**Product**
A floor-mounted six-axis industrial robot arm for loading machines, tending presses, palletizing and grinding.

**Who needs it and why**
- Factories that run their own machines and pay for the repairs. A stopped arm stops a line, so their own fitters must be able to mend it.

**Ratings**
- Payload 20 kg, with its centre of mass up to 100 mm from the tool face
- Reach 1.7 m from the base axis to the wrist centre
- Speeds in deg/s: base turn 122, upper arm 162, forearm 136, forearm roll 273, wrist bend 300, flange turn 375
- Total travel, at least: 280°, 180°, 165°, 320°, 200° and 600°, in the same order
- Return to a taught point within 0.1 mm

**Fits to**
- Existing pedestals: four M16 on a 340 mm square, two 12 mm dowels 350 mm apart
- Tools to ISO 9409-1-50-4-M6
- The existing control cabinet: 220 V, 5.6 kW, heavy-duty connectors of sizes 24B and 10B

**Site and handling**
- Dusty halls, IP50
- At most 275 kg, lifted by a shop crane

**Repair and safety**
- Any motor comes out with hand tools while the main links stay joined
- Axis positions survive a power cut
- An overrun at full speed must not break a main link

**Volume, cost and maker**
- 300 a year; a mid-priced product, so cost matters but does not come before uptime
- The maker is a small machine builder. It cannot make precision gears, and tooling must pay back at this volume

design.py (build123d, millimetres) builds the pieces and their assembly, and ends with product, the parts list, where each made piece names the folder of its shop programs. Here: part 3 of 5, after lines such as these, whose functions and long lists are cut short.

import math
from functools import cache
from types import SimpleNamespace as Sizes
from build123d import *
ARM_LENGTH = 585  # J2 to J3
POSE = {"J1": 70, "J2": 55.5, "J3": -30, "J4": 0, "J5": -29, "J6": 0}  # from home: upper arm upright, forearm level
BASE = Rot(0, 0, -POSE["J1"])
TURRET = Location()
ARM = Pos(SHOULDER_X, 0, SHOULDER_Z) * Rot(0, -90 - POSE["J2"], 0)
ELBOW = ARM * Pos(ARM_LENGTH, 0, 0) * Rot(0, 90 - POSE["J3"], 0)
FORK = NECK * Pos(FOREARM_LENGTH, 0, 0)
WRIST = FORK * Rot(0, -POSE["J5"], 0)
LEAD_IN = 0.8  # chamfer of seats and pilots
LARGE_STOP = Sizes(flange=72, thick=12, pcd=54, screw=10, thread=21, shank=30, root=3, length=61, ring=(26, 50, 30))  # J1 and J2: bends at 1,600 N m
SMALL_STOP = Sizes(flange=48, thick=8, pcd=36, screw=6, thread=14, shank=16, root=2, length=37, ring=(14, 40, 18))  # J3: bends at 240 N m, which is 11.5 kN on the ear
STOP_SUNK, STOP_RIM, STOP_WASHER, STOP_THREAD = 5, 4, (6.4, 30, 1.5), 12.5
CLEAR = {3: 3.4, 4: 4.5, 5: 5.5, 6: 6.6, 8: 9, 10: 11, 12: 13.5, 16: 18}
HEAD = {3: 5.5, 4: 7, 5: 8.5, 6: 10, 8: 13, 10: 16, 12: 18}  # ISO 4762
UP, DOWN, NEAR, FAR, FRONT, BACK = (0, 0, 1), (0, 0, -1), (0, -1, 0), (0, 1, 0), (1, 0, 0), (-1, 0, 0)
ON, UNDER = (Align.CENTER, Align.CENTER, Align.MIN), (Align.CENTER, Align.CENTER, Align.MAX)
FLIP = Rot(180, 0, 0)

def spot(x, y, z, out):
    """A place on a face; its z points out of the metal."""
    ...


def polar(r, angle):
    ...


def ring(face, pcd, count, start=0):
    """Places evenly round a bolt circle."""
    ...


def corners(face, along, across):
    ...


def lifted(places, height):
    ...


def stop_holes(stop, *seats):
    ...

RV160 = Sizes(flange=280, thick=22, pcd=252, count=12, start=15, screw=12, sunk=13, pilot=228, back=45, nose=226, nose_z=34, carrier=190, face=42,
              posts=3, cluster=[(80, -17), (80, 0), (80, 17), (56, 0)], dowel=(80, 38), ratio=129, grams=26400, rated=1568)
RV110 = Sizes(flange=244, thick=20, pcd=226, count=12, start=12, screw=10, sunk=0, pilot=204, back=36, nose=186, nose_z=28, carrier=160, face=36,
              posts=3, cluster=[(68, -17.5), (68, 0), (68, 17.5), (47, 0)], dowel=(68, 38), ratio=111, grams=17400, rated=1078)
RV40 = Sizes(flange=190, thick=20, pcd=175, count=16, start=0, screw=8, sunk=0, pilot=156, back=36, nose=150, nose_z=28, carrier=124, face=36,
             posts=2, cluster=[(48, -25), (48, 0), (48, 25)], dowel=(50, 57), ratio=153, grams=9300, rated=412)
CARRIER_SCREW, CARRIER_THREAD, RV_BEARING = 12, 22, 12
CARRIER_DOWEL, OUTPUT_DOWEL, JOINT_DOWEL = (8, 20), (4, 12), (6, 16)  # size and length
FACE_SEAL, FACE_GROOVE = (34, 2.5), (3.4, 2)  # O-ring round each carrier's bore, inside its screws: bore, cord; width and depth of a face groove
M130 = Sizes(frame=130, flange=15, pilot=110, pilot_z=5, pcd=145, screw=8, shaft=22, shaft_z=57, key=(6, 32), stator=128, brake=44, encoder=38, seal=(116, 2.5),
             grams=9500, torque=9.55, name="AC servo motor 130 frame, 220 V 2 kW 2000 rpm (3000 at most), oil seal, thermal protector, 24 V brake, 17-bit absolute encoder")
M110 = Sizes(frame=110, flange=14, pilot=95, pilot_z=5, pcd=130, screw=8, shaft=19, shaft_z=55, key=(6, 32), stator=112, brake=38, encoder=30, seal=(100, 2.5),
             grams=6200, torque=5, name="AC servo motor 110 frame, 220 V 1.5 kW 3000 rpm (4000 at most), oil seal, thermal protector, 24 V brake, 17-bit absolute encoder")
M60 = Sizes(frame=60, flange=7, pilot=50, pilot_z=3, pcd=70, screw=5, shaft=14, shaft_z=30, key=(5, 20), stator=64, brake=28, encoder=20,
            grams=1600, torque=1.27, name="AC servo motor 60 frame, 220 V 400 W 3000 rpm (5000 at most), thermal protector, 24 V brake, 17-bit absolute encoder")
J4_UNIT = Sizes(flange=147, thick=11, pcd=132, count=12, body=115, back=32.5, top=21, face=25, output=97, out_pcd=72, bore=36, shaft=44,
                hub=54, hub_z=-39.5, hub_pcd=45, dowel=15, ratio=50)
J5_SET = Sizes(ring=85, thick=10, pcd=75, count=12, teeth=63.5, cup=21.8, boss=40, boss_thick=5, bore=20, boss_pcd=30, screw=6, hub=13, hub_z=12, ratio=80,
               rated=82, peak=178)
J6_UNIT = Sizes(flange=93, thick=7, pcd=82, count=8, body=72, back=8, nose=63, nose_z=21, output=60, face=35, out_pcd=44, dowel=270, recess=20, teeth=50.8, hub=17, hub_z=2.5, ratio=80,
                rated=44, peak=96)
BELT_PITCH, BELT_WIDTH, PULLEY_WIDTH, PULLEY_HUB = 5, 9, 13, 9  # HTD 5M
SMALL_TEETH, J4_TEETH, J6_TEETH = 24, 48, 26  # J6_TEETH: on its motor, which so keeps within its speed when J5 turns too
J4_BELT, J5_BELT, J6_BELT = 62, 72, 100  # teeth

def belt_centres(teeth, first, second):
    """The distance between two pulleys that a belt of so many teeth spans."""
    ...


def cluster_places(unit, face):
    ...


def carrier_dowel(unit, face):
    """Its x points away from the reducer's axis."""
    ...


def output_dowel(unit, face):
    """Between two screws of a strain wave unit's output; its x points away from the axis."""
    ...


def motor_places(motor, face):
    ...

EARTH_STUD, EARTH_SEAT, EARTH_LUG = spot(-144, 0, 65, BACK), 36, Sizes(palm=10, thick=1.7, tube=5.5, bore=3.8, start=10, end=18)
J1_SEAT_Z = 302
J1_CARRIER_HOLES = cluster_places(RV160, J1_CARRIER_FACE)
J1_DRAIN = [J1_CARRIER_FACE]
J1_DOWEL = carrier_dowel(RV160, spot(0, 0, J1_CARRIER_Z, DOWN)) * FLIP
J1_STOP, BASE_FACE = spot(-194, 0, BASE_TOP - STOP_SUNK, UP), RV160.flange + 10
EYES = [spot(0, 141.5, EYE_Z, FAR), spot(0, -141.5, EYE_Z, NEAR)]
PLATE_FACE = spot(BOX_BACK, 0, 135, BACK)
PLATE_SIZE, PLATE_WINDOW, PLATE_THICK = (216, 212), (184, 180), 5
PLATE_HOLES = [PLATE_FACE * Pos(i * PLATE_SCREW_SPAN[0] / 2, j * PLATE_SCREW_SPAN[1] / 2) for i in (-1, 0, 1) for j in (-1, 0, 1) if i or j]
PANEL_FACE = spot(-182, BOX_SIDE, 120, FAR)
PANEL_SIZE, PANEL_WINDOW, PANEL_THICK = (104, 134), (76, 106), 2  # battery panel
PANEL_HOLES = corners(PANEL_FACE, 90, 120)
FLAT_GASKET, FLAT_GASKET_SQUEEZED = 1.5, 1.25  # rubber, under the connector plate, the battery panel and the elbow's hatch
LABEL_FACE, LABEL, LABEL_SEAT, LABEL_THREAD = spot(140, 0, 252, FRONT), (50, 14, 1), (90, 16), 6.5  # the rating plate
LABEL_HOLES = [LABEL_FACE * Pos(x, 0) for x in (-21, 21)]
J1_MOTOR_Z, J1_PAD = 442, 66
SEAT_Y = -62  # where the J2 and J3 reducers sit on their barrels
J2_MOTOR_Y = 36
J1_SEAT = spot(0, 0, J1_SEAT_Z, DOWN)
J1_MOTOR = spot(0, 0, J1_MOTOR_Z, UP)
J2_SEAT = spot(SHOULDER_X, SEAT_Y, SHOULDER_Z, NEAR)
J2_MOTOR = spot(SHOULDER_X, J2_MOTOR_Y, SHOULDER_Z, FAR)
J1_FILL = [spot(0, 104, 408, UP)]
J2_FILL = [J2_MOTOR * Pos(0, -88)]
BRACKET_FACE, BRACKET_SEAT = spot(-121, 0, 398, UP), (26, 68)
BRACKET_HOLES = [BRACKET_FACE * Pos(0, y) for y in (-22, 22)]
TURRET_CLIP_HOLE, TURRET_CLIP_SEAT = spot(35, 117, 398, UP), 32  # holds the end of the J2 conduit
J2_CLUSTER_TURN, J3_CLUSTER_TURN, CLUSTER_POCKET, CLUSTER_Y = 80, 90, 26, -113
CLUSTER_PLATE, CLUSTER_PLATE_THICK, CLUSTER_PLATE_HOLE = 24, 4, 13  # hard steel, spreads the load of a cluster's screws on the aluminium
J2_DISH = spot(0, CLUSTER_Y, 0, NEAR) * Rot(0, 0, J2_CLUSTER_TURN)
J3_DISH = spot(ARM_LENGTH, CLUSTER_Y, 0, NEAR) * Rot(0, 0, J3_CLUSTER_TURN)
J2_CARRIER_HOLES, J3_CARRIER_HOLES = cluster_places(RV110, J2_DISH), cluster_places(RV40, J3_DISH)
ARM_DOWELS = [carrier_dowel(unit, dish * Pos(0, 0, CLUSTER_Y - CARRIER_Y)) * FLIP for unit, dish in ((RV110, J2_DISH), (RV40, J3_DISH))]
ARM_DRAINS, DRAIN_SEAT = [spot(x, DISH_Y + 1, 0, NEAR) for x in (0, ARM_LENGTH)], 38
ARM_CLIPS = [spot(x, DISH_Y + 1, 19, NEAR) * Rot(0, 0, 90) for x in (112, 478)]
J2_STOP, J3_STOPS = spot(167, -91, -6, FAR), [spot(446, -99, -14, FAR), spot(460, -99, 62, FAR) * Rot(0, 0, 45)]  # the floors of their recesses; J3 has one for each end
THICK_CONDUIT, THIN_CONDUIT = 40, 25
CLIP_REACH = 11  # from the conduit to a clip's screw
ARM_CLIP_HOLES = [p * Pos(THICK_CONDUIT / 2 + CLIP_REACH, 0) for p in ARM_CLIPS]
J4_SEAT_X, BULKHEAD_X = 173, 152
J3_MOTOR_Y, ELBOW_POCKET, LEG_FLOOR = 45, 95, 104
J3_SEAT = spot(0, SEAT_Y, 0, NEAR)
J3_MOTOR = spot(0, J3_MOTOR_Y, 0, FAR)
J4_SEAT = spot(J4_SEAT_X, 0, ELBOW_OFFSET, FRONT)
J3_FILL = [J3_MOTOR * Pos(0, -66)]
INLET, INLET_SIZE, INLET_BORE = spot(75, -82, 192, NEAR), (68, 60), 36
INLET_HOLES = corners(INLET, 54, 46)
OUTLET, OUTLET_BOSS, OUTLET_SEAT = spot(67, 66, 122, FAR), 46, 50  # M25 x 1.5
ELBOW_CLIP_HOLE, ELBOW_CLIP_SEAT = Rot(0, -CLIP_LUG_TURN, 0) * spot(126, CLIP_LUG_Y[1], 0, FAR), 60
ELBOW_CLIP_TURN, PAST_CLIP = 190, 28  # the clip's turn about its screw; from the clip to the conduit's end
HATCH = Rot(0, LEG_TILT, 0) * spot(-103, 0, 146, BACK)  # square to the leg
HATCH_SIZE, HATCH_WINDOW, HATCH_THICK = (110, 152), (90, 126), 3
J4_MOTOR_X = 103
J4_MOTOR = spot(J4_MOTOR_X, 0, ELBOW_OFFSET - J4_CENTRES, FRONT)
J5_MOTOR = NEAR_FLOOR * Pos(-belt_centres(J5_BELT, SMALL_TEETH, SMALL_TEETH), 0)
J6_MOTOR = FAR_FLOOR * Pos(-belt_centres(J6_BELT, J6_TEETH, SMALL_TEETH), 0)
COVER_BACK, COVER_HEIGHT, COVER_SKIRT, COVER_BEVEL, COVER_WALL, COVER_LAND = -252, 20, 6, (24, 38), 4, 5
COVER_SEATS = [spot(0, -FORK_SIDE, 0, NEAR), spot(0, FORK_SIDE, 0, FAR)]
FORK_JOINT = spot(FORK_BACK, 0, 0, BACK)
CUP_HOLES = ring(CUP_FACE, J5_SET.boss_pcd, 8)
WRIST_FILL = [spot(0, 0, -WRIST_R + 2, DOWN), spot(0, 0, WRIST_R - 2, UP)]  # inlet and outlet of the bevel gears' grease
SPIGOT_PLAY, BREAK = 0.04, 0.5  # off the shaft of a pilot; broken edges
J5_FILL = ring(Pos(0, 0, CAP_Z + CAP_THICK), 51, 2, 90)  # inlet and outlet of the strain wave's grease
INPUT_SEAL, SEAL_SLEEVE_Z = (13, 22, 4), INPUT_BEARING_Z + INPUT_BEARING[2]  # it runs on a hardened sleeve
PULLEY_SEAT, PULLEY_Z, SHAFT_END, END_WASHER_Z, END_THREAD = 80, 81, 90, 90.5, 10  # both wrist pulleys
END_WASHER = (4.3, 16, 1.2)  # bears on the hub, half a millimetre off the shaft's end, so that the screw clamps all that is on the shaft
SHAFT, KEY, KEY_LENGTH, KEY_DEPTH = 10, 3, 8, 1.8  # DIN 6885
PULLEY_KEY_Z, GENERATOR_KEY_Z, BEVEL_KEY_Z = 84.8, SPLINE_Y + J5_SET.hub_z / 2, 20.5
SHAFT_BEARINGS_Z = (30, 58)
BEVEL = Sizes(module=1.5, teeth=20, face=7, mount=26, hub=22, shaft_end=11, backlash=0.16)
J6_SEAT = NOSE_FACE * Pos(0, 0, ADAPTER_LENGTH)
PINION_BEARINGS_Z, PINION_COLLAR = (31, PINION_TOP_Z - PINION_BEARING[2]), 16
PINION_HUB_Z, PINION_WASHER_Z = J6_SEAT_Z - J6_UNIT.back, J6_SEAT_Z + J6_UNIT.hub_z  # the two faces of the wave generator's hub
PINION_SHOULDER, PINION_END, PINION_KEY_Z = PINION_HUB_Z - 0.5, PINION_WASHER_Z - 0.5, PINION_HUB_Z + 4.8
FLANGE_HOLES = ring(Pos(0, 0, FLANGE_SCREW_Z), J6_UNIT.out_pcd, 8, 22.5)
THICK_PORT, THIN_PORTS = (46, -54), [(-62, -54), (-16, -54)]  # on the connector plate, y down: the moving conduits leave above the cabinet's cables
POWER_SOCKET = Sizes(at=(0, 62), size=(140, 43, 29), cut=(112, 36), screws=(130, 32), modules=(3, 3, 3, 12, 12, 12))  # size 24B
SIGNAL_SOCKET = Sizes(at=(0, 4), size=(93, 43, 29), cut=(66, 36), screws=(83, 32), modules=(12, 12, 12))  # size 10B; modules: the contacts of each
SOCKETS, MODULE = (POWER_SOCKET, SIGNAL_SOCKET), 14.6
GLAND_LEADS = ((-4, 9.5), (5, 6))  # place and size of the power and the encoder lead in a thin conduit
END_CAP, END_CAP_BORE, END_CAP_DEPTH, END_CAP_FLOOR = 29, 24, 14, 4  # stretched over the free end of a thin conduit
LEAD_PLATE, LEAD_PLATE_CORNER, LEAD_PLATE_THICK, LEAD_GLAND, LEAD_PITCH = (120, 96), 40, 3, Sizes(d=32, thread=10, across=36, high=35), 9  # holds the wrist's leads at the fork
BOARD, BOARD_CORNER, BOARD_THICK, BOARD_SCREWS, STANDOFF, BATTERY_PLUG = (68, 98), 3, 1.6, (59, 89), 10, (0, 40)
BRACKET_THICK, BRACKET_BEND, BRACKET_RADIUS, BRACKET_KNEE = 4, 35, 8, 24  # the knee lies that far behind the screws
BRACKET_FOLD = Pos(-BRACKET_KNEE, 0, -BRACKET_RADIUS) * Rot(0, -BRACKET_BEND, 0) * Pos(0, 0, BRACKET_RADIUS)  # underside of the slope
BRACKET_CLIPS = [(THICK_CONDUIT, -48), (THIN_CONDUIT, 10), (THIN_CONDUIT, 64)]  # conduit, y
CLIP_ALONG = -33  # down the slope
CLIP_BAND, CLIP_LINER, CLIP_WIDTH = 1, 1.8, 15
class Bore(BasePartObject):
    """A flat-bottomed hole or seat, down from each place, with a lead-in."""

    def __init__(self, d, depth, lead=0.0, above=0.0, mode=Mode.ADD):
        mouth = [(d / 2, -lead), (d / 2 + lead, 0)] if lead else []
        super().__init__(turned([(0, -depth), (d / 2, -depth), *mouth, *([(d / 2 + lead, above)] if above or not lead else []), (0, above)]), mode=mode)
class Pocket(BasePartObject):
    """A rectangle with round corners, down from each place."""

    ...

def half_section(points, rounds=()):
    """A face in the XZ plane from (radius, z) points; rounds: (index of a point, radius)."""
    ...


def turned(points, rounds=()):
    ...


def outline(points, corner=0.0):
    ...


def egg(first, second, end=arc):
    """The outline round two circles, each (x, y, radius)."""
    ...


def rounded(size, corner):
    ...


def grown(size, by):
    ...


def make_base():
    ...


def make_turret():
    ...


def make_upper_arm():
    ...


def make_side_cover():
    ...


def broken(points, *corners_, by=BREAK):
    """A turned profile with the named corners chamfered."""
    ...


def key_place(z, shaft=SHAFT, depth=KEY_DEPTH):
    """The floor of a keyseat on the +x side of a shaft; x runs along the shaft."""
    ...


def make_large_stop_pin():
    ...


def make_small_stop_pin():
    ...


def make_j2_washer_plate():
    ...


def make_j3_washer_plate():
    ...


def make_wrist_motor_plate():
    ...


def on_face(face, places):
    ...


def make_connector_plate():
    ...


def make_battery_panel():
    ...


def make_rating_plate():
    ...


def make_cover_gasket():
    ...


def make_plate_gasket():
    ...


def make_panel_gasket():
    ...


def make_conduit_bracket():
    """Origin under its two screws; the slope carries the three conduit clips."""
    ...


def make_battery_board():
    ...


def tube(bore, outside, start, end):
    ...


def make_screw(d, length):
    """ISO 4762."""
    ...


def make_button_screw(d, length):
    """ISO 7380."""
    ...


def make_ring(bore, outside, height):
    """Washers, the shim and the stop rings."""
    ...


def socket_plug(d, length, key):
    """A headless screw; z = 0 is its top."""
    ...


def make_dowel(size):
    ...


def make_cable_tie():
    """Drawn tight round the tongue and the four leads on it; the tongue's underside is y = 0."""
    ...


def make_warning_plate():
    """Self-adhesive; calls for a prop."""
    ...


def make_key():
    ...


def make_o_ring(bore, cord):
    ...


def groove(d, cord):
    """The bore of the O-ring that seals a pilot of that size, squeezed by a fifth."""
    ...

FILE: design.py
def gland(d, cord, z):
    return tube(groove(d, cord), d + 2, z - 0.68 * cord, z + 0.68 * cord)


@cache
def make_bearing(size, inner):
    bore, outside, width = size
    split_at = bore + 0.32 * (outside - bore)
    with BuildPart() as bearing:
        if inner:
            revolve(half_section(broken([(bore / 2, 0), (split_at / 2, 0), (split_at / 2, width), (bore / 2, width)], 0, 3, by=0.3)))
        else:
            a, b, c = split_at / 2 + 0.03, (outside - 0.28 * (outside - bore)) / 2, outside / 2
            revolve(half_section(broken([(a, 0.4), (b, 0.4), (b, 0), (c, 0), (c, width), (b, width), (b, width - 0.4), (a, width - 0.4)], 3, 4, by=0.3)))
    return bearing.part


def make_shaft_seal(size):
    """Its lip looks up."""
    r, wall, w = size[0] / 2, (size[1] - size[0]) / 2, size[2]
    case = [(0.93, 0), (1, 0.1), (1, 0.9), (0.93, 1), (0.76, 1), (0.72, 0.95), (0.72, 0.28)]
    lip = [(0.3, 0.28), (0.25, 0.42), (0.3, 0.56), (0.4, 0.66), (0.36, 0.88), (0.23, 0.95), (0, 0.72), (0.2, 0.28), (0.22, 0)]
    with BuildPart() as seal:
        revolve(half_section([(r + a * wall, b * w) for a, b in case] + [(r + a * w, b * w) for a, b in lip]))
    return seal.part


def make_circlip(size):
    """Widest at its back; a lug with an eye for the pliers stands at each tip."""
    with BuildPart() as clip:
        with BuildSketch():
            Circle(size.groove / 2)
            with Locations((0, (size.tips - size.back) / 2)):
                Circle((size.groove - size.back - size.tips) / 2, mode=Mode.SUBTRACT)
            with Locations([(side * size.eyes[0], -size.eyes[1]) for side in (-1, 1)]):
                Circle(size.lug)
                Circle(1, mode=Mode.SUBTRACT)
            Rectangle(size.gap, size.groove, align=(Align.CENTER, Align.MAX), mode=Mode.SUBTRACT)
        extrude(amount=size.thick)
    return clip.part


def make_eyebolt():
    """DIN 580 M16."""
    with BuildPart() as bolt:
        revolve(half_section([(0, -27), (6.8, -27), (8, -25.8), (8, 0), (17.5, 0), (17.5, 5.4), (17.15, 5.4), (3.92, 12), (0, 12)]))
        with Locations(Location((0, 0, 30.5), (90, 0, 0))):
            Torus(24.5, 7)
    return bolt.part


# ---------------------------------------------------------------- cycloidal reducers; lobes, pins and gear teeth are drawn smooth
def rv_levels(unit):
    """Where the first-stage gears end, the rear plate ends and the output plate begins."""
    return 8 - unit.back, 23 - unit.back, unit.face - CARRIER_THREAD - 1


def rv_bearings(unit):
    gears, rear, front = rv_levels(unit)
    return [Pos(0, 0, rear - RV_BEARING), Pos(0, 0, front)]


def rv_discs(unit):
    gears, rear, front = rv_levels(unit)
    return [Pos(0, 0, z) for z in (rear + 0.1, (rear + front) / 2 + 1)]


def rv_cranks(unit):
    return [Pos(*polar(0.3 * unit.carrier, 360 * (k + 0.5) / unit.posts)) for k in range(unit.posts)]


def rv_posts(unit, play):
    return [Rot(0, 0, 360 * k / unit.posts) * Pos(0.33 * unit.carrier, 0) * rounded((0.17 * unit.carrier + play, 0.24 * unit.carrier + play), 8) for k in range(unit.posts)]


def make_rv_case(unit):
    gears, rear, front = rv_levels(unit)
    c, seat = unit.carrier / 2, unit.carrier / 2 + 8
    with BuildPart() as case:
        revolve(half_section(broken([(seat + 2, -unit.back), (unit.pilot / 2 - SPIGOT_PLAY / 2, -unit.back), (unit.pilot / 2 - SPIGOT_PLAY / 2, 0), (unit.flange / 2, 0), (unit.flange / 2, unit.thick), (unit.nose / 2, unit.thick),
                                     (unit.nose / 2, unit.nose_z), (c + 0.1, unit.nose_z), (c + 0.1, unit.nose_z - 3), (seat, unit.nose_z - 3), (seat, front), (c + 4, front), (c + 4, rear), (seat, rear),
                                     (seat, gears), (seat + 2, gears)], 1, 3, 4, by=LEAD_IN)))
        add(gland(unit.pilot, 3, -6), mode=Mode.SUBTRACT)
        with BuildPart(mode=Mode.SUBTRACT):
            with Locations(ring(Pos(0, 0, unit.thick), unit.pcd, unit.count, unit.start)):
                Bore(CLEAR[unit.screw], unit.thick)
                if unit.sunk:
                    Bore(HEAD[unit.screw] + 1.5, unit.sunk)
    return case.part


def make_rv_bearing(unit):
    """One of the two angular ball bearings that carry the link."""
    with BuildPart() as bearing:
        add(tube(unit.carrier + 0.1, unit.carrier + 16, 0, RV_BEARING))
    return bearing.part


def make_rv_carrier(unit):
    gears, rear, front = rv_levels(unit)
    d = unit.carrier - SPIGOT_PLAY
    with BuildPart() as carrier:
        revolve(half_section(broken([(14, front), (d / 2, front), (d / 2, unit.face), (14, unit.face)], 2)))
        add(tube(28, d, gears + 1, rear))
        extrude([Pos(0, 0, rear) * post for post in rv_posts(unit, 0)], amount=front - rear, dir=UP)
        add(tube(FACE_SEAL[0], FACE_SEAL[0] + 2 * FACE_GROOVE[0], unit.face - FACE_GROOVE[1], unit.face), mode=Mode.SUBTRACT)
        with BuildPart(mode=Mode.SUBTRACT):
            with Locations(cluster_places(unit, Pos(0, 0, unit.face))):
                Bore(CARRIER_SCREW, CARRIER_THREAD)
            with Locations(carrier_dowel(unit, Pos(0, 0, unit.face))):
                Bore(CARRIER_DOWEL[0], CARRIER_DOWEL[1] / 2)
            with Locations(lifted(rv_cranks(unit), front + 10)):
                Bore(24, front + 10 - gears)
    return carrier.part


def make_rv_disc(unit):
    gears, rear, front = rv_levels(unit)
    with BuildPart() as disc:
        with BuildSketch():
            Circle(unit.carrier / 2 + 3.7)
            Circle(16, mode=Mode.SUBTRACT)
            add(rv_posts(unit, 5), mode=Mode.SUBTRACT)
            with Locations(rv_cranks(unit)):
                Circle(12, mode=Mode.SUBTRACT)
        extrude(amount=(front - rear) / 2 - 1.1)
    return disc.part


def make_rv_crank(unit):
    """A crankshaft with its first-stage gear."""
    gears, rear, front = rv_levels(unit)
    wheel = 0.3 * unit.carrier - 10.3
    with BuildPart() as crank:
        revolve(half_section([(0, -unit.back), (wheel, -unit.back), (wheel, gears - 0.5), (12, gears - 0.5), (12, front + 10), (0, front + 10)]))
    return crank.part


def make_input_gear(unit, motor, reach):
    """On the motor's shaft, in the motor's frame; reach: from its flange to the reducer's seat."""
    end, key = reach + rv_levels(unit)[0], motor.key[0]
    with BuildPart() as gear:
        hub, start = motor.shaft / 2 + 7, motor.shaft_z - motor.key[1] - 8
        revolve(half_section([(motor.shaft / 2, start), (hub, start), (hub, motor.shaft_z + 3), (10, motor.shaft_z + 3), (10, end), (CLEAR[6] / 2, end), (CLEAR[6] / 2, motor.shaft_z), (motor.shaft / 2, motor.shaft_z)]))
        with Locations((motor.shaft / 2, 0, motor.shaft_z)):
            Box(5.6, key, motor.shaft_z, align=UNDER, mode=Mode.SUBTRACT)
    return gear.part


# ---------------------------------------------------------------- servo motors; the plugs or leads are on +y
def motor_section(motor):
    """Square, with a flute at each corner for the screws."""
    with BuildSketch() as section:
        RectangleRounded(motor.frame, motor.frame, 0.06 * motor.frame)
        flute = (motor.frame - motor.pcd * math.sqrt(0.5)) / 2 + HEAD[motor.screw] / 2 + 1
        with GridLocations(motor.frame, motor.frame, 2, 2):
            RectangleRounded(2 * flute, 2 * flute, HEAD[motor.screw] / 2 + 1, mode=Mode.SUBTRACT)
    return section.face()


def motor_sockets(motor):
    """Power with brake on the frame, and the encoder's on its cap."""
    return [spot(0, motor.frame / 2, 20 - motor.stator if motor is not M60 else 12 - motor.stator, FAR), spot(0, 0.42 * motor.frame, -motor.stator - motor.brake - motor.encoder / 2, FAR)]


# Power and encoder have plugs of two sizes, so that neither fits the other's socket: round ones on the large motors, flat ones on the small
ROUND = (Sizes(thread=23, body=11, rise=30, reach=34), Sizes(thread=17, body=8, rise=27, reach=28))  # rise, reach: from a socket's foot to the axis of its plug's outlet, and along it
FLAT = (Sizes(header=(16, 10, 6), hood=(20, 13, 9)), Sizes(header=(11, 8, 6), hood=(15, 11, 9)))
LATCH = Sizes(long=7, low=1, high=2.5, barb=0.4)


def add_socket(motor, kind):
    """kind 0: power with brake; kind 1: encoder."""
    place, r, (long, wide, high) = motor_sockets(motor)[kind], ROUND[kind].thread / 2, FLAT[kind].header
    if motor is not M60:
        return place * turned([(0, -2), (r + 1.5, -2), (r + 1.5, 4), (r, 4), (r, 14), (0, 14)])
    with BuildPart() as header:
        with Locations((0, 0, -1)):
            Box(long, wide, high + 1, align=ON)
        with Locations([(0, side * wide / 2, LATCH.low) for side in (-1, 1)]):
            Box(LATCH.long + 1, 2 * LATCH.barb + 0.2, LATCH.high - LATCH.low + 0.1, align=ON, mode=Mode.SUBTRACT)
    return place * header.part


def make_flat_plug(kind):
    """Latches over its header; the lead leaves along x."""
    (long, wide, high), hood = FLAT[kind].header, FLAT[kind].hood
    wall = wide / 2 + 0.1
    with BuildPart() as plug:
        with BuildSketch(Plane.XY.offset(LATCH.low)):
            RectangleRounded(*hood[:2], 2)
        extrude(amount=hood[2] - LATCH.low)
        Box(long + 0.2, 2 * wall, high, align=ON, mode=Mode.SUBTRACT)
        with BuildSketch(Plane.YZ):
            add([outline([(side * wall, LATCH.low), (side * wall, LATCH.high), (side * (wide / 2 - LATCH.barb), LATCH.high)]) for side in (-1, 1)])
        extrude(amount=LATCH.long / 2, both=True)
    return plug.part


def make_motor_stator(motor):
    f = motor.frame
    with BuildPart() as stator:
        with BuildSketch():
            RectangleRounded(f, f, 0.1 * f)
            with PolarLocations(motor.pcd / 2, 4, 45):
                Circle(CLEAR[motor.screw] / 2, mode=Mode.SUBTRACT)
        extrude(amount=-motor.flange)
        extrude(motor_section(motor), amount=motor.stator, dir=DOWN)
        revolve(half_section(broken([(0, 0), (motor.pilot / 2 - SPIGOT_PLAY / 2, 0), (motor.pilot / 2 - SPIGOT_PLAY / 2, motor.pilot_z), (0, motor.pilot_z)], 2)))
        add(add_socket(motor, 0))
        with Locations((0, 0, -0.2 * motor.stator)):  # the bore of the laminations
            Cylinder(0.27 * f + 0.5, 0.68 * motor.stator, align=UNDER, mode=Mode.SUBTRACT)
        add(tube(0, motor.shaft + 3.06, -motor.stator, motor.pilot_z), mode=Mode.SUBTRACT)
    return stator.part


def make_motor_rotor(motor):
    f, journal, (wide, long) = motor.frame, motor.shaft / 2 + 1.5, motor.key
    brake, encoder = -motor.stator - motor.brake / 2, -motor.stator - motor.brake - motor.encoder / 2
    with BuildPart() as rotor:
        revolve(half_section(broken([(0, encoder), (4, encoder), (4, brake - 2), (journal, brake - 2), (journal, motor.pilot_z), (motor.shaft / 2, motor.pilot_z), (motor.shaft / 2, motor.shaft_z), (0, motor.shaft_z)], 6)))
        add([tube(0, 0.54 * f, 0.1 - 0.88 * motor.stator, -0.1 - 0.2 * motor.stator), tube(0, 0.6 * f, brake - 2, brake + 2), tube(0, 0.4 * f, encoder - 1, encoder)])  # magnets, brake disc, code disc
        with BuildSketch(Plane(key_place(motor.shaft_z - 2 - long / 2, motor.shaft, 2))):
            SlotOverall(long, wide)
        extrude(amount=2 + 0.4 * wide)
        if motor is not M60:
            with Locations((0, 0, motor.shaft_z)):
                Bore(6, 16, mode=Mode.SUBTRACT)
    return rotor.part


def make_motor_brake(motor):
    start, middle = -motor.stator, -motor.stator - motor.brake / 2
    with BuildPart() as brake:
        extrude(Pos(0, 0, start) * motor_section(motor), amount=motor.brake, dir=DOWN)
        add([tube(0, 0.6 * motor.frame + 2, middle - 2.3, middle + 2.3), tube(0, motor.shaft + 4, start - motor.brake, start)], mode=Mode.SUBTRACT)
    return brake.part


def make_motor_encoder(motor):
    start = -motor.stator - motor.brake
    with BuildPart() as encoder:
        with BuildSketch(Plane.XY.offset(start)):
            RectangleRounded(0.84 * motor.frame, 0.84 * motor.frame, 0.32 * motor.frame)
        extrude(amount=-motor.encoder)
        fillet(encoder.edges().group_by(Axis.Z)[0], 3)
        add(add_socket(motor, 1))
        add(tube(0, 0.6 * motor.frame, start - motor.encoder + 4, start), mode=Mode.SUBTRACT)
    return encoder.part


def make_motor_plug(kind):
    """Angled, with its coupling nut; the lead leaves along x."""
    p = ROUND[kind]
    r, b = p.thread / 2, p.body
    with BuildPart() as plug:
        revolve(half_section([(r, 5), (r + 2, 5), (r + 2, 18), (b, 18), (b, p.rise + b), (0, p.rise + b), (0, 14), (r, 14)], [(4, b - 5)]))
        add(spot(0, 0, p.rise, FRONT) * turned([(0, 0), (b - 2, 0), (b - 2, p.reach - 12), (b - 0.5, p.reach - 12), (b - 0.5, p.reach - 2), (b - 3, p.reach), (0, p.reach)]))
    return plug.part


# ---------------------------------------------------------------- strain wave reducers; fine teeth are drawn smooth
def make_j4_case():
    u = J4_UNIT
    with BuildPart() as case:
        body = (u.body - SPIGOT_PLAY) / 2
        revolve(half_section(broken([(u.shaft / 2 + 0.05, -u.back), (body, -u.back), (body, 0), (u.flange / 2, 0), (u.flange / 2, u.thick), (body, u.thick), (body, u.top), (u.output / 2 + 0.05, u.top),
                                     (u.output / 2 + 0.05, 2), (u.shaft / 2 + 0.05, 2)], 1, 6, by=LEAD_IN)))
        with Locations(ring(Pos(0, 0, u.thick), u.pcd, u.count, 15)):
            Bore(CLEAR[5], u.thick, mode=Mode.SUBTRACT)
    return case.part


def make_j4_output():
    u = J4_UNIT
    with BuildPart() as output:
        revolve(half_section(broken([(u.shaft / 2 + 0.45, 2.1), ((u.output - SPIGOT_PLAY) / 2, 2.1), ((u.output - SPIGOT_PLAY) / 2, u.face), (u.shaft / 2 + 0.45, u.face)], 2)))
        with Locations(ring(Pos(0, 0, u.face), u.out_pcd, u.count)):
            Bore(5, 7.5, mode=Mode.SUBTRACT)
        with Locations(output_dowel(u, Pos(0, 0, u.face))):
            Bore(OUTPUT_DOWEL[0], OUTPUT_DOWEL[1] / 2, mode=Mode.SUBTRACT)
    return output.part


def make_j4_input():
    u = J4_UNIT
    with BuildPart() as shaft:
        add([tube(u.bore, u.shaft, u.hub_z, u.face - 1), tube(u.bore, u.hub, u.hub_z, -u.back - 0.1)])
        with Locations(ring(Pos(0, 0, u.hub_z) * FLIP, u.hub_pcd, 6)):
            Bore(4, 6, mode=Mode.SUBTRACT)
    return shaft.part


def make_circular_spline():
    s = J5_SET
    with BuildPart() as spline:
        revolve(half_section(broken([(0.501 * s.teeth, 0), ((s.ring - SPIGOT_PLAY) / 2, 0), ((s.ring - SPIGOT_PLAY) / 2, s.thick), (0.501 * s.teeth, s.thick)], 1, 2)))
        with Locations(ring(Pos(0, 0, s.thick), s.pcd, s.count, 15)):
            Bore(CLEAR[4], s.thick, mode=Mode.SUBTRACT)
    return spline.part


def make_flexspline():
    s = J5_SET
    r, t, low, boss = 0.4965 * s.teeth, 0.75, -s.cup, s.boss / 2
    with BuildPart() as cup:
        revolve(half_section([(s.bore / 2, low), (boss, low), (boss, low + t), (r - 4 * t, low + t), (r - t / 2, low + 4 * t), (r - t / 2, -t), (r, 0), (r, s.thick - 0.4), (r - 1.5 * t, s.thick - 0.4),
                              (r - 1.5 * t, low + 4.5 * t), (r - 4.5 * t, low + 2 * t), (boss, low + 2 * t), (boss, low + s.boss_thick), (s.bore / 2, low + s.boss_thick)]))
        with Locations(ring(Pos(0, 0, low + s.boss_thick), s.boss_pcd, len(CUP_HOLES))):
            Bore(CLEAR[s.screw], s.boss_thick, mode=Mode.SUBTRACT)
    return cup.part


def keyway(shaft, key, start, end):
    return Solid.make_box(shaft / 2 + 0.47 * key, key, end - start, Plane((0, -key / 2, start)))


def make_wave_generator():
    s = J5_SET
    with BuildPart() as generator:
        add([tube(SHAFT, 0.95 * s.teeth, 0, s.thick - 0.8), tube(SHAFT, s.hub + 0.6, 0, s.hub_z)])
        add([tube(0.76 * s.teeth, 0.88 * s.teeth, s.thick - 3, s.thick), keyway(SHAFT, KEY, 0, s.hub_z)], mode=Mode.SUBTRACT)
    return generator.part


def make_gearbox_case():
    """The circular spline with the outer ring of the output bearing."""
    g = J6_UNIT
    body, bore = (g.body - SPIGOT_PLAY) / 2, g.teeth / 2 + 0.05
    with BuildPart() as case:
        revolve(half_section(broken([(bore, -g.back), (body, -g.back), (body, 0), (g.flange / 2, 0), (g.flange / 2, g.thick), (g.nose / 2, g.thick), (g.nose / 2, g.nose_z), (bore, g.nose_z)], 1, 4, 6, by=LEAD_IN)))
        with Locations(ring(Pos(0, 0, g.thick), g.pcd, g.count)):
            Bore(CLEAR[5], g.thick, mode=Mode.SUBTRACT)
    return case.part


def make_gearbox_output():
    """The flexspline with the output flange."""
    g = J6_UNIT
    r, mouth, floor = g.teeth / 2, 0.5 - g.back, g.nose_z - 6
    with BuildPart() as output:
        revolve(half_section(broken([(0, floor), (r - 1, floor), (r - 1, mouth), (r, mouth), (r, g.nose_z + 0.3), (g.output / 2, g.nose_z + 0.3), (g.output / 2, g.face), (g.recess / 2, g.face),
                                     (g.recess / 2, g.face - 4), (0, g.face - 4)], 6, 7)))
        with Locations(ring(Pos(0, 0, g.face), g.out_pcd, len(FLANGE_HOLES), 22.5)):
            Bore(5, 10, mode=Mode.SUBTRACT)
        with Locations(output_dowel(g, Pos(0, 0, g.face))):
            Bore(OUTPUT_DOWEL[0], OUTPUT_DOWEL[1] / 2, mode=Mode.SUBTRACT)
    return output.part


def make_gearbox_input():
    """The wave generator."""
    g = J6_UNIT
    with BuildPart() as generator:
        add([tube(SHAFT, g.teeth - 2.2, 0.5 - g.back, 0), tube(SHAFT, g.hub, -g.back, g.hub_z)])
        add(keyway(SHAFT, KEY, -g.back, g.hub_z), mode=Mode.SUBTRACT)
    return generator.part


BEVEL_SET_SCREW = spot(BEVEL.hub / 2 - 0.8, 0, BEVEL.mount - 4, FRONT)


def make_bevel_gear():
    """A mitre gear with its apex at the origin and a tooth on +x."""
    m, n = BEVEL.module, BEVEL.teeth
    r = m * n / 2
    cone, pressure = r * math.sqrt(2), math.radians(20)
    involute = lambda angle: math.tan(angle) - angle
    flank = []
    for height in (-1.25 * m, -0.5 * m, 0, 0.5 * m, m):
        half = (math.pi * m / 2 - BEVEL.backlash) / (2 * cone) + involute(pressure) - involute(math.acos(min(cone * math.cos(pressure) / (cone + height), 1)))
        flank.append((math.tan(math.pi / 4 + math.atan(height / cone)), math.degrees(half * cone / r)))
    star = [polar(slope, 360 * k / n + side * half) for k in range(n) for side, run in ((-1, flank), (1, flank[::-1])) for slope, half in run]
    toe, q = r - BEVEL.face / math.sqrt(2), 1.5 * m
    with BuildPart() as gear:
        loft([Pos(0, 0, z) * outline([(x * z, y * z) for x, y in star]) for z in (toe - 2, r + 3)], ruled=True)
        revolve(half_section([(0, toe + 1), (toe - 1, toe + 1), (toe + q, toe - q), (r + q, r - q), (r - q, r + q), (0, r + q)]), mode=Mode.INTERSECT)
        add(tube(0, BEVEL.hub, r, BEVEL.mount))
        add([tube(0, SHAFT, 0, BEVEL.mount), keyway(SHAFT, KEY, 0, BEVEL.mount), BEVEL_SET_SCREW * tube(0, 4, -6, 2)], mode=Mode.SUBTRACT)
    return gear.part


# ---------------------------------------------------------------- belts and pulleys, HTD 5M
def pulley_blank(teeth, flange=1):
    """Teeth between two flanges of that thickness, from z = 0, with a groove on +x."""
    r = teeth * BELT_PITCH / math.tau - 0.57
    with BuildPart() as pulley:
        with BuildSketch(Plane.XY.offset(flange)):
            Circle(r)
            with PolarLocations(r, teeth):
                SlotOverall(4.4, 3.3, mode=Mode.SUBTRACT)
        extrude(amount=PULLEY_WIDTH - 2 * flange)
        if flange:
            add([tube(0, 2 * r + 4.4, z, z + flange) for z in (0, PULLEY_WIDTH - flange)])
    return pulley.part


MOTOR_PULLEY_Z = M60.shaft_z - PULLEY_WIDTH  # in the motor's frame
PULLEY_SET_SCREW = spot(M60.shaft / 2 + 2 + 5, 0, MOTOR_PULLEY_Z - PULLEY_HUB / 2, FRONT)


def make_motor_pulley(teeth):
    """Without flanges, so that the slack belt slides on from the side; the driven pulley guides it."""
    with BuildPart() as pulley:
        add(Pos(0, 0, MOTOR_PULLEY_Z) * pulley_blank(teeth, flange=0))
        add(tube(0, 29, MOTOR_PULLEY_Z - PULLEY_HUB, MOTOR_PULLEY_Z))
        add([tube(0, M60.shaft, 0, M60.shaft_z), keyway(M60.shaft, M60.key[0], 0, M60.shaft_z), PULLEY_SET_SCREW * tube(0, 4, -7, 2)], mode=Mode.SUBTRACT)
    return pulley.part


def make_wrist_pulley():
    """z from the wrist centre."""
    with BuildPart() as pulley:
        add(Pos(0, 0, PULLEY_Z) * pulley_blank(SMALL_TEETH))
        add(tube(0, INPUT_SEAL[0] + 2, PULLEY_SEAT, PULLEY_Z))
        add([tube(0, SHAFT, PULLEY_SEAT, END_WASHER_Z), keyway(SHAFT, KEY, PULLEY_SEAT, END_WASHER_Z), tube(0, END_WASHER[1] + 1, END_WASHER_Z, PULLEY_Z + PULLEY_WIDTH)], mode=Mode.SUBTRACT)
    return pulley.part


J4_PULLEY_Z = J4_MOTOR_X + MOTOR_PULLEY_Z - J4_SEAT_X  # in the reducer's frame
J4_PULLEY_HOLES = ring(Pos(0, 0, J4_UNIT.hub_z - 7.5) * FLIP, J4_UNIT.hub_pcd, 6)


def make_j4_pulley():
    u = J4_UNIT
    with BuildPart() as pulley:
        add(Pos(0, 0, J4_PULLEY_Z) * pulley_blank(J4_TEETH))
        add(tube(0, u.hub + 8, J4_PULLEY_Z + PULLEY_WIDTH, u.hub_z + 2.5))
        with BuildPart(mode=Mode.SUBTRACT):
            add([tube(0, u.bore + 1, J4_PULLEY_Z, 0), tube(0, u.hub, u.hub_z, 0), tube(0, u.hub, J4_PULLEY_Z, J4_PULLEY_HOLES[0].position.Z)])
            with Locations(J4_PULLEY_HOLES):
                Bore(CLEAR[4], 8)
    return pulley.part


def belt_point(teeth, first, second, s, h):
    """s along the loop, clockwise from the top of the first pulley, and h outside the pitch line; the second pulley lies on +x."""
    r1, r2, c = first * BELT_PITCH / math.tau, second * BELT_PITCH / math.tau, belt_centres(teeth, first, second)
    a = math.asin((r1 - r2) / c)
    run, wrap = c * math.cos(a), r2 * (math.pi - 2 * a)
    if s < run:
        return (r1 + h) * math.sin(a) + s * math.cos(a), (r1 + h) * math.cos(a) - s * math.sin(a)
    if s < run + wrap:
        x, y = polar(r2 + h, math.degrees(math.pi / 2 - a - (s - run) / r2))
        return c + x, y
    if s < 2 * run + wrap:
        return c + (r2 + h) * math.sin(a) - (s - run - wrap) * math.cos(a), -(r2 + h) * math.cos(a) - (s - run - wrap) * math.sin(a)
    return polar(r1 + h, math.degrees(a - math.pi / 2 - (s - 2 * run - wrap) / r1))


def belt_phases(teeth, first, second):
    """The angle of a belt tooth on each of its two pulleys."""
    c = belt_centres(teeth, first, second)
    (x1, y1), (x2, y2) = [belt_point(teeth, first, second, (k + 0.5) * BELT_PITCH, 0) for k in (teeth - 2, int(c / BELT_PITCH) + 2)]
    return math.degrees(math.atan2(y1, x1)), math.degrees(math.atan2(y2, x2 - c))


def make_belt(teeth, first, second):
    tooth = [(-1.55, -0.56), (-1.3, -1.6), (-0.6, -2.4), (0.6, -2.4), (1.3, -1.6), (1.55, -0.56)]
    r1, r2, c = first * BELT_PITCH / math.tau, second * BELT_PITCH / math.tau, belt_centres(teeth, first, second)
    with BuildPart() as belt:
        with BuildSketch(Plane.XY.offset((PULLEY_WIDTH - BELT_WIDTH) / 2)):
            add(egg((0, 0, r1 + 1.2), (c, 0, r2 + 1.2)))
            add(outline([belt_point(teeth, first, second, (k + 0.5) * BELT_PITCH + u, h) for k in range(teeth) for u, h in tooth]), mode=Mode.SUBTRACT)
        extrude(amount=BELT_WIDTH)
    return belt.part


# ---------------------------------------------------------------- conduit fittings and connectors
def clip_height(conduit):
    return conduit / 2 + CLIP_LINER + CLIP_BAND


@cache
def make_clip(conduit):
    """A rubber-lined P-clip; the conduit runs along y, the screw stands on +x."""
    r, screw = clip_height(conduit), conduit / 2 + CLIP_REACH
    with BuildPart() as clip:
        with BuildSketch(Plane.XZ):
            with Locations((0, r)):
                Circle(r)
            Rectangle(screw + 7.5, 2 * CLIP_BAND, align=(Align.MIN, Align.MIN))
            with Locations((0, r)):
                Circle(conduit / 2, mode=Mode.SUBTRACT)
        extrude(amount=CLIP_WIDTH / 2, both=True)
        fillet(clip.edges().filter_by(Axis.Z).group_by(Axis.X)[-1], 6)
        with Locations((screw, 0, 2 * CLIP_BAND)):
            Bore(6.4, 2 * CLIP_BAND, mode=Mode.SUBTRACT)
    return clip.part


FITTING_FLANGE, FITTING_LENGTH, GLAND_LENGTH = 4, 36, 30


def make_flanged_fitting():
    r = THICK_CONDUIT / 2
    with BuildPart() as fitting:
        with BuildSketch():
            RectangleRounded(*grown(INLET_SIZE, -1), 6)
            with Locations(on_face(INLET, INLET_HOLES)):
                Circle(CLEAR[5] / 2, mode=Mode.SUBTRACT)
        extrude(amount=FITTING_FLANGE)
        revolve(half_section([(0, 0), (r + 4, 0), (r + 4, 14), (r + 6.5, 16), (r + 6.5, FITTING_LENGTH - 4), (r + 3, FITTING_LENGTH), (0, FITTING_LENGTH)]))
        add([tube(0, INLET_BORE - 2, 0, 12), tube(0, THICK_CONDUIT, 12, FITTING_LENGTH)], mode=Mode.SUBTRACT)
    return fitting.part


def make_conduit_gland():
    """M25 x 1.5; its rubber insert seals and grips the two leads."""
    r = THIN_CONDUIT / 2
    with BuildPart() as fitting:
        with BuildSketch():
            RegularPolygon(16, 6, major_radius=False)
        extrude(amount=7)
        revolve(half_section([(0, -12), (12.5, -12), (12.5, 7), (r + 4.5, 8), (r + 4.5, GLAND_LENGTH - 3), (r + 2, GLAND_LENGTH), (0, GLAND_LENGTH)]))
        add([tube(0, THIN_CONDUIT, 10, GLAND_LENGTH), *[Pos(x, 0) * tube(0, d, -12, 10) for x, d in GLAND_LEADS]], mode=Mode.SUBTRACT)
    return fitting.part


def make_conduit_end():
    """Pushed over the conduit's cut end, which is z = 0; the two leads pass its floor."""
    with BuildPart() as cap:
        revolve(half_section([(0, 0), (END_CAP_BORE / 2, 0), (END_CAP_BORE / 2, -END_CAP_DEPTH), (END_CAP / 2, -END_CAP_DEPTH), (END_CAP / 2, END_CAP_FLOOR), (0, END_CAP_FLOOR)], [(4, 3)]))
        add([Pos(x, 0) * tube(0, d, 0, END_CAP_FLOOR) for x, d in GLAND_LEADS], mode=Mode.SUBTRACT)
    return cap.part


@cache
def hexagon_nut(across, bore, height):
    with BuildPart() as nut:
        with BuildSketch():
            RegularPolygon(across / 2, 6, major_radius=False)
            Circle(bore / 2, mode=Mode.SUBTRACT)
        extrude(amount=height)
    return nut.part


def make_lock_nut():
    """ISO 7040 M6."""
    with BuildPart() as nut:
        add(hexagon_nut(10, 6, 5.2))
        revolve(half_section([(3, 5.2), (4.7, 5.2), (4.7, 6.3), (4, 7), (3, 7)]))
    return nut.part

def make_lead_gland():
    """M32 x 1.5, split so that it goes round leads that have their plugs."""
    g = LEAD_GLAND
    with BuildPart() as gland_:
        add([hexagon_nut(g.across, 1, 8), Pos(0, 0, 15) * hexagon_nut(g.across, 1, 12)])
        revolve(half_section([(0, -g.thread), (g.d / 2, -g.thread), (g.d / 2, g.high), (0, g.high)], [(2, 6)]))
        with Locations((0, 0, g.high)):
            with GridLocations(LEAD_PITCH, LEAD_PITCH, 2, 2):
                Bore(7, g.high + g.thread, mode=Mode.SUBTRACT)
    return gland_.part


def make_earth_lug():
    """A ring terminal; the wire leaves along x."""
    e = EARTH_LUG
    with BuildPart() as lug_:
        with BuildSketch():
            Circle(e.palm / 2)
            Polygon((0, -e.palm / 2), (e.palm / 2, -e.palm / 2), (e.start + 1, -1.5), (e.start + 1, 1.5), (e.palm / 2, e.palm / 2), (0, e.palm / 2), align=None)
            Circle(3.2, mode=Mode.SUBTRACT)
        extrude(amount=e.thick)
        add(spot(0, 0, e.tube / 2 + 0.1, FRONT) * turned([(0, e.start), (e.tube / 2, e.start), (e.tube / 2, e.end), (e.bore / 2, e.end), (e.bore / 2, e.start + 1.5), (0, e.start + 1.5)]))
    return lug_.part


def make_panel_socket(kind):
    """A heavy-duty bulkhead housing with its modules and locking pegs."""
    long, wide, high = kind.size
    with BuildPart() as socket:
        with BuildSketch():
            RectangleRounded(long, wide, 4)
            with GridLocations(*kind.screws, 2, 2):
                Circle(CLEAR[4] / 2, mode=Mode.SUBTRACT)
        extrude(amount=4)
        Pocket((long - 20, wide), 5, 0, high)
        Pocket(grown(kind.cut, -2), 3, 14)
        with Locations((0, 0, high)):
            Pocket(grown(kind.cut, -1), 3, 14, mode=Mode.SUBTRACT)
        for k, pins in enumerate(kind.modules):
            with Locations((MODULE * (k - (len(kind.modules) - 1) / 2), 0, high - 14)):
                with GridLocations(6, 9, 1, 3) if pins == 3 else GridLocations(6, 5, 2, pins // 2):
                    Cylinder(2 if pins == 3 else 0.8, 10, align=ON)
        with Locations([spot(x * long / 4, side * wide / 2, high - 10, (0, side, 0)) for x in (-1, 1) for side in (-1, 1)]):
            Cylinder(3, 8)
    return socket.part


# ================================================================ where the units sit
J1_OUTPUT = BASE * J1_SEAT
J2_OUTPUT = ARM * spot(0, SEAT_Y, 0, NEAR) * Rot(0, 0, J2_CLUSTER_TURN)
J3_OUTPUT = ARM * spot(ARM_LENGTH, SEAT_Y, 0, NEAR) * Rot(0, 0, J3_CLUSTER_TURN)
J3_CASE, J4_CASE, J6_CASE = ELBOW * J3_SEAT, ELBOW * J4_SEAT, WRIST * J6_SEAT
# Each motor on its link, turned so that its plugs or leads lie where the cables come
J1_DRIVE, J2_DRIVE, J3_DRIVE = J1_MOTOR * FLIP * Rot(0, 0, 180), J2_MOTOR * FLIP * Rot(0, 0, 90), ELBOW * J3_MOTOR * FLIP * Rot(0, 0, 180)
J4_DRIVE, J5_DRIVE, J6_DRIVE = ELBOW * J4_MOTOR * Rot(0, 0, 180), FORK * J5_MOTOR, FORK * J6_MOTOR
LARGE_DRIVES, SMALL_DRIVES = (J1_DRIVE, J2_DRIVE), (J4_DRIVE, J5_DRIVE, J6_DRIVE)
J1_REACH, J2_REACH, J3_REACH = J1_MOTOR_Z - J1_SEAT_Z, J2_MOTOR_Y - SEAT_Y, J3_MOTOR_Y - SEAT_Y
ROUND_DRIVES = ((J1_DRIVE, M130, -35), (J2_DRIVE, M130, 180), (J3_DRIVE, M110, 0))
PLUGS = [[drive * motor_sockets(motor)[kind] * Rot(0, 0, turn) for drive, motor, turn in ROUND_DRIVES] for kind in (0, 1)]
FLAT_PLUGS = [[drive * socket for drive in SMALL_DRIVES] for socket in motor_sockets(M60)]
# The J5 axis from the wrist centre to each side, on the fork and on the wrist housing, and the J6 axis
FORK_NEAR, FORK_FAR = FORK * spot(0, 0, 0, NEAR), FORK * spot(0, 0, 0, FAR)
WRIST_NEAR, WRIST_FAR, WRIST_AHEAD = WRIST * spot(0, 0, 0, NEAR), WRIST * spot(0, 0, 0, FAR), WRIST * spot(0, 0, 0, FRONT)
# Each pulley is turned so that a groove takes a tooth of its belt
J4_PHASES, J5_PHASES, J6_PHASES = belt_phases(J4_BELT, SMALL_TEETH, J4_TEETH), belt_phases(J5_BELT, SMALL_TEETH, SMALL_TEETH), belt_phases(J6_BELT, J6_TEETH, SMALL_TEETH)
J4_BELT_LINE = ELBOW * J4_MOTOR * Rot(0, 0, 90)
SMALL_ROTORS = [line * Rot(0, 0, phases[0]) for line, phases in ((J4_BELT_LINE, J4_PHASES), (J5_DRIVE, J5_PHASES), (J6_DRIVE, J6_PHASES))]
J4_INPUT, J5_INPUT, CROSS_SHAFT = J4_CASE * Rot(0, 0, 90 + J4_PHASES[1]), FORK_NEAR * Rot(0, 0, J5_PHASES[1]), FORK_FAR * Rot(0, 0, J6_PHASES[1])
J6_INPUT = WRIST_AHEAD * Rot(0, 0, 180 / BEVEL.teeth - J6_PHASES[1] - POSE["J5"])
WRIST_SHAFTS, BEVELS = (J5_INPUT, CROSS_SHAFT), (CROSS_SHAFT, J6_INPUT)
SHAFT_ENDS = lifted(WRIST_SHAFTS, END_WASHER_Z) + [J6_INPUT * Pos(0, 0, PINION_WASHER_Z)]
KEYS = [shaft * key_place(z) for shaft, seats in ((J5_INPUT, (GENERATOR_KEY_Z, PULLEY_KEY_Z)), (CROSS_SHAFT, (BEVEL_KEY_Z, PULLEY_KEY_Z)), (J6_INPUT, (BEVEL_KEY_Z, PINION_KEY_Z))) for z in seats]
SHAFT_BEARINGS = [WRIST_FAR * Pos(0, 0, z) for z in SHAFT_BEARINGS_Z] + [WRIST_AHEAD * Pos(0, 0, PINION_BEARINGS_Z[0])]
J6_FACE = J6_CASE * Pos(0, 0, J6_UNIT.face)
ON_GASKET = Pos(0, 0, FLAT_GASKET_SQUEEZED)
# The warning plates: on the machined faces beside the motors of J2 and J3, on the elbow's hatch and on the two side covers
WARNINGS = [J2_MOTOR * Pos(81, 0) * Rot(0, 0, 90), ELBOW * J3_MOTOR * Pos(-69, 0) * Rot(0, 0, 90), ELBOW * HATCH * ON_GASKET * Pos(0, 0, HATCH_THICK),
            *[FORK * seat * Pos(-100, 0, COVER_HEIGHT) for seat in COVER_SEATS]]
PLATE_OUTSIDE, PANEL_INSIDE = BASE * PLATE_FACE * ON_GASKET * Pos(0, 0, PLATE_THICK), BASE * PANEL_FACE * ON_GASKET * FLIP
FITTINGS = [PLATE_OUTSIDE * Pos(*THICK_PORT), ELBOW * INLET]
GLANDS = [PLATE_OUTSIDE * Pos(*port) for port in THIN_PORTS] + [ELBOW * OUTLET * Rot(0, 0, 180)]
PANEL_SOCKETS = [PLATE_OUTSIDE * Pos(*socket.at) for socket in SOCKETS]
BOARD_POSTS = corners(PANEL_INSIDE, *BOARD_SCREWS)
BRACKET_CLIP_PLACES = [BRACKET_FACE * BRACKET_FOLD * Pos(CLIP_ALONG, y, BRACKET_THICK) * Rot(0, 0, 90) for _, y in BRACKET_CLIPS]
TURRET_CLIP = TURRET_CLIP_HOLE * Rot(0, 0, -90) * Pos(-THIN_CONDUIT / 2 - CLIP_REACH, 0)
ELBOW_CLIP = ELBOW * ELBOW_CLIP_HOLE * Rot(0, 0, ELBOW_CLIP_TURN) * Pos(-THIN_CONDUIT / 2 - CLIP_REACH, 0)
# The ends of the thin conduits of J1, J2 and J3, each some way past its clip: z along the conduit, x from the power lead to the encoder's
CONDUIT_ENDS = [link * Location(Plane(at, x_dir=Vector(heading).cross(Vector(across)).cross(Vector(heading)), z_dir=heading)) for link, at, heading, across in (
    (TURRET, (-98, 62, 468), (0.5, 0.62, 0.6), UP), (TURRET, (95, 148, 422), (0.95, 0.22, 0.22), FAR))]
CONDUIT_ENDS.append(ELBOW_CLIP * spot(0, -PAST_CLIP, clip_height(THIN_CONDUIT), NEAR) * Rot(0, 0, 90))
LARGE_STOPS, SMALL_STOPS = [BASE * J1_STOP, ARM * J2_STOP], [ARM * seat for seat in J3_STOPS]
STOP_TIPS = lifted(LARGE_STOPS, LARGE_STOP.length) + lifted(SMALL_STOPS, SMALL_STOP.length)
CLUSTERS = [[ARM * dish * Rot(0, 0, 360 * k / unit.posts) for k in range(unit.posts)] for unit, dish in ((RV110, J2_DISH), (RV40, J3_DISH))]
EARTH, LEAD_ENTRY = BASE * EARTH_STUD, FORK * FORK_JOINT * Pos(0, 0, LEAD_PLATE_THICK)
PLUG_DEPTH = 8


def on(frame, places, height=0):
    return [frame * p * Pos(0, 0, height) for p in places]


def flange_screws(motor, drives):
    return [p for drive in drives for p in motor_places(motor, drive * Pos(0, 0, -motor.flange) * FLIP)]


def case_screws(unit, seat):
    return ring(seat * Pos(0, 0, unit.thick - unit.sunk), unit.pcd, unit.count, unit.start)


def clip_screw(clip, conduit):
    return clip * Pos(conduit / 2 + CLIP_REACH, 0, 2 * CLIP_BAND)


def face_seal(unit):
    return Pos(0, 0, unit.face - FACE_GROOVE[1] + FACE_SEAL[1] / 2)


def motor_seal(motor):
    return Pos(0, 0, FACE_GROOVE[1] - motor.seal[1] / 2)


def gear_end(unit, reach):
    return Pos(0, 0, reach + rv_levels(unit)[0])


if __name__ == "__main__":
    cover, gasket, wrist_plate, key = make_side_cover(), make_cover_gasket(), make_wrist_motor_plate(), make_key()
    grease_plug, m5_washer, cable_tie, conduit_end = socket_plug(10, PLUG_DEPTH, 5), make_ring(5.3, 10, 1), make_cable_tie(), make_conduit_end()
    large_stator, large_rotor, large_brake, large_encoder = [make(M130) for make in (make_motor_stator, make_motor_rotor, make_motor_brake, make_motor_encoder)]
    small_stator, small_rotor, small_brake, small_encoder = [make(M60) for make in (make_motor_stator, make_motor_rotor, make_motor_brake, make_motor_encoder)]
    motor_pulley, wrist_pulley, bevel_gear = make_motor_pulley(SMALL_TEETH), make_wrist_pulley(), make_bevel_gear()
    round_plugs, flat_plugs = [make_motor_plug(kind) for kind in (0, 1)], [make_flat_plug(kind) for kind in (0, 1)]
    large_pin, small_pin, j2_plate, j3_plate = make_large_stop_pin(), make_small_stop_pin(), make_j2_washer_plate(), make_j3_washer_plate()
    fitting, conduit_gland, eyebolt = make_flanged_fitting(), make_conduit_gland(), make_eyebolt()
    lock_nut, bracket_bolts = make_lock_nut(), [clip_screw(p, d) for p, (d, _) in zip(BRACKET_CLIP_PLACES, BRACKET_CLIPS)]
    assembly = Compound(children=[
        # ---- base
        BASE * make_base(),  # Base-1
        *[p * Rot(0, 0, 90) * eyebolt for p in on(BASE, EYES)],  # Eyebolt
        BASE * LABEL_FACE * make_rating_plate(),  # Rating plate-1
        *[p * make_button_screw(3, 6) for p in on(BASE, LABEL_HOLES, LABEL[2])],  # Rating plate screw
        BASE * PLATE_FACE * make_plate_gasket(),  # Plate gasket-1
        BASE * PLATE_FACE * ON_GASKET * make_connector_plate(),  # Connector plate-1
        *[p * make_screw(5, 14) for p in on(BASE, PLATE_HOLES, FLAT_GASKET_SQUEEZED + PLATE_THICK)],  # Connector plate screw
        PANEL_SOCKETS[0] * make_panel_socket(POWER_SOCKET),  # Power socket-1
        PANEL_SOCKETS[1] * make_panel_socket(SIGNAL_SOCKET),  # Signal socket-1
        *[p * make_screw(4, 10) for place, socket in zip(PANEL_SOCKETS, SOCKETS) for p in corners(place * Pos(0, 0, 4), *socket.screws)],  # Socket screw
        *[p * fitting for p in FITTINGS],  # Conduit fitting
        *[p * make_screw(5, 10) for place in FITTINGS for p in on(place, on_face(INLET, INLET_HOLES), FITTING_FLANGE)],  # Fitting screw
        *[p * conduit_gland for p in GLANDS],  # Conduit gland
        *[p * Pos(0, 0, -PLATE_THICK - 6) * hexagon_nut(32, 25, 6) for p in GLANDS[:2]],  # Gland nut
        BASE * PANEL_FACE * make_panel_gasket(),  # Panel gasket-1
        BASE * PANEL_FACE * ON_GASKET * make_battery_panel(),  # Battery panel-1
        *[p * make_screw(5, 10) for p in on(BASE, PANEL_HOLES, FLAT_GASKET_SQUEEZED + PANEL_THICK)],  # Battery panel screw
        *[p * hexagon_nut(5.5, 3, STANDOFF) for p in BOARD_POSTS],  # Standoff
        PANEL_INSIDE * Pos(0, 0, STANDOFF) * make_battery_board(),  # Battery board-1
        *[p * FLIP * Pos(0, 0, PANEL_THICK) * make_screw(3, 6) for p in BOARD_POSTS],  # Standoff screw
        *[p * make_screw(3, 6) for p in lifted(BOARD_POSTS, STANDOFF + BOARD_THICK)],  # Board screw
        EARTH * make_earth_lug(),  # Earth lug-1
        EARTH * Pos(0, 0, EARTH_LUG.thick) * make_screw(6, 10),  # Earth screw-1
        *[p * large_pin for p in LARGE_STOPS],  # Large stop pin
        *[p * small_pin for p in SMALL_STOPS],  # Small stop pin
        *[p * make_screw(LARGE_STOP.screw, 30) for p in lifted(stop_holes(LARGE_STOP, *LARGE_STOPS), LARGE_STOP.thick)],  # Large pin screw
        *[p * make_screw(SMALL_STOP.screw, 20) for p in lifted(stop_holes(SMALL_STOP, *SMALL_STOPS), SMALL_STOP.thick)],  # Small pin screw
        *[p * FLIP * make_ring(*LARGE_STOP.ring) for p in STOP_TIPS[:2]],  # Large stop buffer
        *[p * FLIP * make_ring(*SMALL_STOP.ring) for p in STOP_TIPS[2:]],  # Small stop buffer
        *[p * make_ring(*STOP_WASHER) for p in STOP_TIPS],  # Stop washer
        *[p * make_button_screw(6, 12) for p in lifted(STOP_TIPS, STOP_WASHER[2])],  # Stop screw
        *[p * grease_plug for p in on(BASE, J1_DRAIN) + J1_FILL + J2_FILL + on(ARM, ARM_DRAINS) + on(ELBOW, J3_FILL) + on(WRIST, WRIST_FILL) + on(FORK_NEAR, J5_FILL)],  # Grease plug
        *[p * make_dowel(CARRIER_DOWEL) for p in lifted([BASE * J1_DOWEL] + on(ARM, ARM_DOWELS), -CARRIER_DOWEL[1] / 2)],  # Carrier dowel
        # ---- J1
        J1_SEAT * make_rv_case(RV160),  # J1 reducer case-1
        *[J1_SEAT * p * make_rv_bearing(RV160) for p in rv_bearings(RV160)],  # J1 main bearing
        J1_OUTPUT * make_rv_carrier(RV160),  # J1 carrier-1
        *[J1_OUTPUT * p * make_rv_disc(RV160) for p in rv_discs(RV160)],  # J1 cycloid disc
        *[J1_OUTPUT * p * make_rv_crank(RV160) for p in rv_cranks(RV160)],  # J1 crankshaft
        J1_DRIVE * make_input_gear(RV160, M130, J1_REACH),  # J1 input gear-1
        J1_DRIVE * gear_end(RV160, J1_REACH) * make_screw(6, 60),  # J1 gear screw-1
        J1_SEAT * Pos(0, 0, -6) * make_o_ring(groove(RV160.pilot, 3), 3),  # J1 case seal-1
        J1_OUTPUT * face_seal(RV160) * make_o_ring(*FACE_SEAL),  # J1 carrier seal-1
        *[p * make_screw(12, 30) for p in case_screws(RV160, J1_SEAT)],  # J1 case screw
        *[p * make_screw(12, 40) for p in on(BASE, J1_CARRIER_HOLES)],  # J1 carrier screw
        # ---- turret, with the motors of J1 and J2
        TURRET * make_turret(),  # Turret-1
        *[p * large_stator for p in LARGE_DRIVES],  # Large motor stator
        *[p * large_rotor for p in LARGE_DRIVES],  # Large motor rotor
        *[p * large_brake for p in LARGE_DRIVES],  # Large motor brake
        *[p * large_encoder for p in LARGE_DRIVES],  # Large motor encoder
        *[p * motor_seal(M130) * make_o_ring(*M130.seal) for p in LARGE_DRIVES],  # Large motor seal
        *[p * make_screw(8, 25) for p in flange_screws(M130, LARGE_DRIVES)],  # Large motor screw
        *[p * round_plugs[0] for p in PLUGS[0]],  # Motor plug
        *[p * round_plugs[1] for p in PLUGS[1]],  # Encoder plug
        *[p * conduit_end for p in CONDUIT_ENDS],  # Conduit end
        *[p * make_warning_plate() for p in WARNINGS],  # Warning plate
        BRACKET_FACE * make_conduit_bracket(),  # Conduit bracket-1
        *[p * make_screw(6, 10) for p in lifted(BRACKET_HOLES, BRACKET_THICK)],  # Bracket screw
        *[p * make_clip(THICK_CONDUIT) for p in BRACKET_CLIP_PLACES[:1] + on(ARM, ARM_CLIPS)],  # Large clip
        *[p * make_clip(THIN_CONDUIT) for p in BRACKET_CLIP_PLACES[1:] + [TURRET_CLIP, ELBOW_CLIP]],  # Small clip
        *[p * make_screw(6, 16) for p in bracket_bolts],  # Clip bolt
        *[p * FLIP * lock_nut for p in lifted(bracket_bolts, -2 * CLIP_BAND - BRACKET_THICK)],  # Clip nut
        *[p * make_screw(6, 10) for p in lifted(on(ARM, ARM_CLIP_HOLES) + [TURRET_CLIP_HOLE, ELBOW * ELBOW_CLIP_HOLE], 2 * CLIP_BAND)],  # Clip screw
        # ---- J2
        J2_SEAT * make_rv_case(RV110),  # J2 reducer case-1
        *[J2_SEAT * p * make_rv_bearing(RV110) for p in rv_bearings(RV110)],  # J2 main bearing
        J2_OUTPUT * make_rv_carrier(RV110),  # J2 carrier-1
        *[J2_OUTPUT * p * make_rv_disc(RV110) for p in rv_discs(RV110)],  # J2 cycloid disc
        *[J2_OUTPUT * p * make_rv_crank(RV110) for p in rv_cranks(RV110)],  # J2 crankshaft
        J2_DRIVE * make_input_gear(RV110, M130, J2_REACH),  # J2 input gear-1
        J2_DRIVE * gear_end(RV110, J2_REACH) * make_screw(6, 25),  # J2 gear screw-1
        J2_SEAT * Pos(0, 0, -6) * make_o_ring(groove(RV110.pilot, 3), 3),  # J2 case seal-1
        J2_OUTPUT * face_seal(RV110) * make_o_ring(*FACE_SEAL),  # J2 carrier seal-1
        *[p * make_screw(10, 35) for p in case_screws(RV110, J2_SEAT)],  # J2 case screw
        ARM * make_upper_arm(),  # Upper arm-1
        *[p * j2_plate for p in CLUSTERS[0]],  # J2 washer plate
        *[p * make_screw(12, 40) for p in on(ARM, J2_CARRIER_HOLES, CLUSTER_PLATE_THICK)],  # J2 carrier screw
        # ---- J3
        *[p * j3_plate for p in CLUSTERS[1]],  # J3 washer plate
        *[p * make_screw(12, 40) for p in on(ARM, J3_CARRIER_HOLES, CLUSTER_PLATE_THICK)],  # J3 carrier screw
        J3_CASE * make_rv_case(RV40),  # J3 reducer case-1
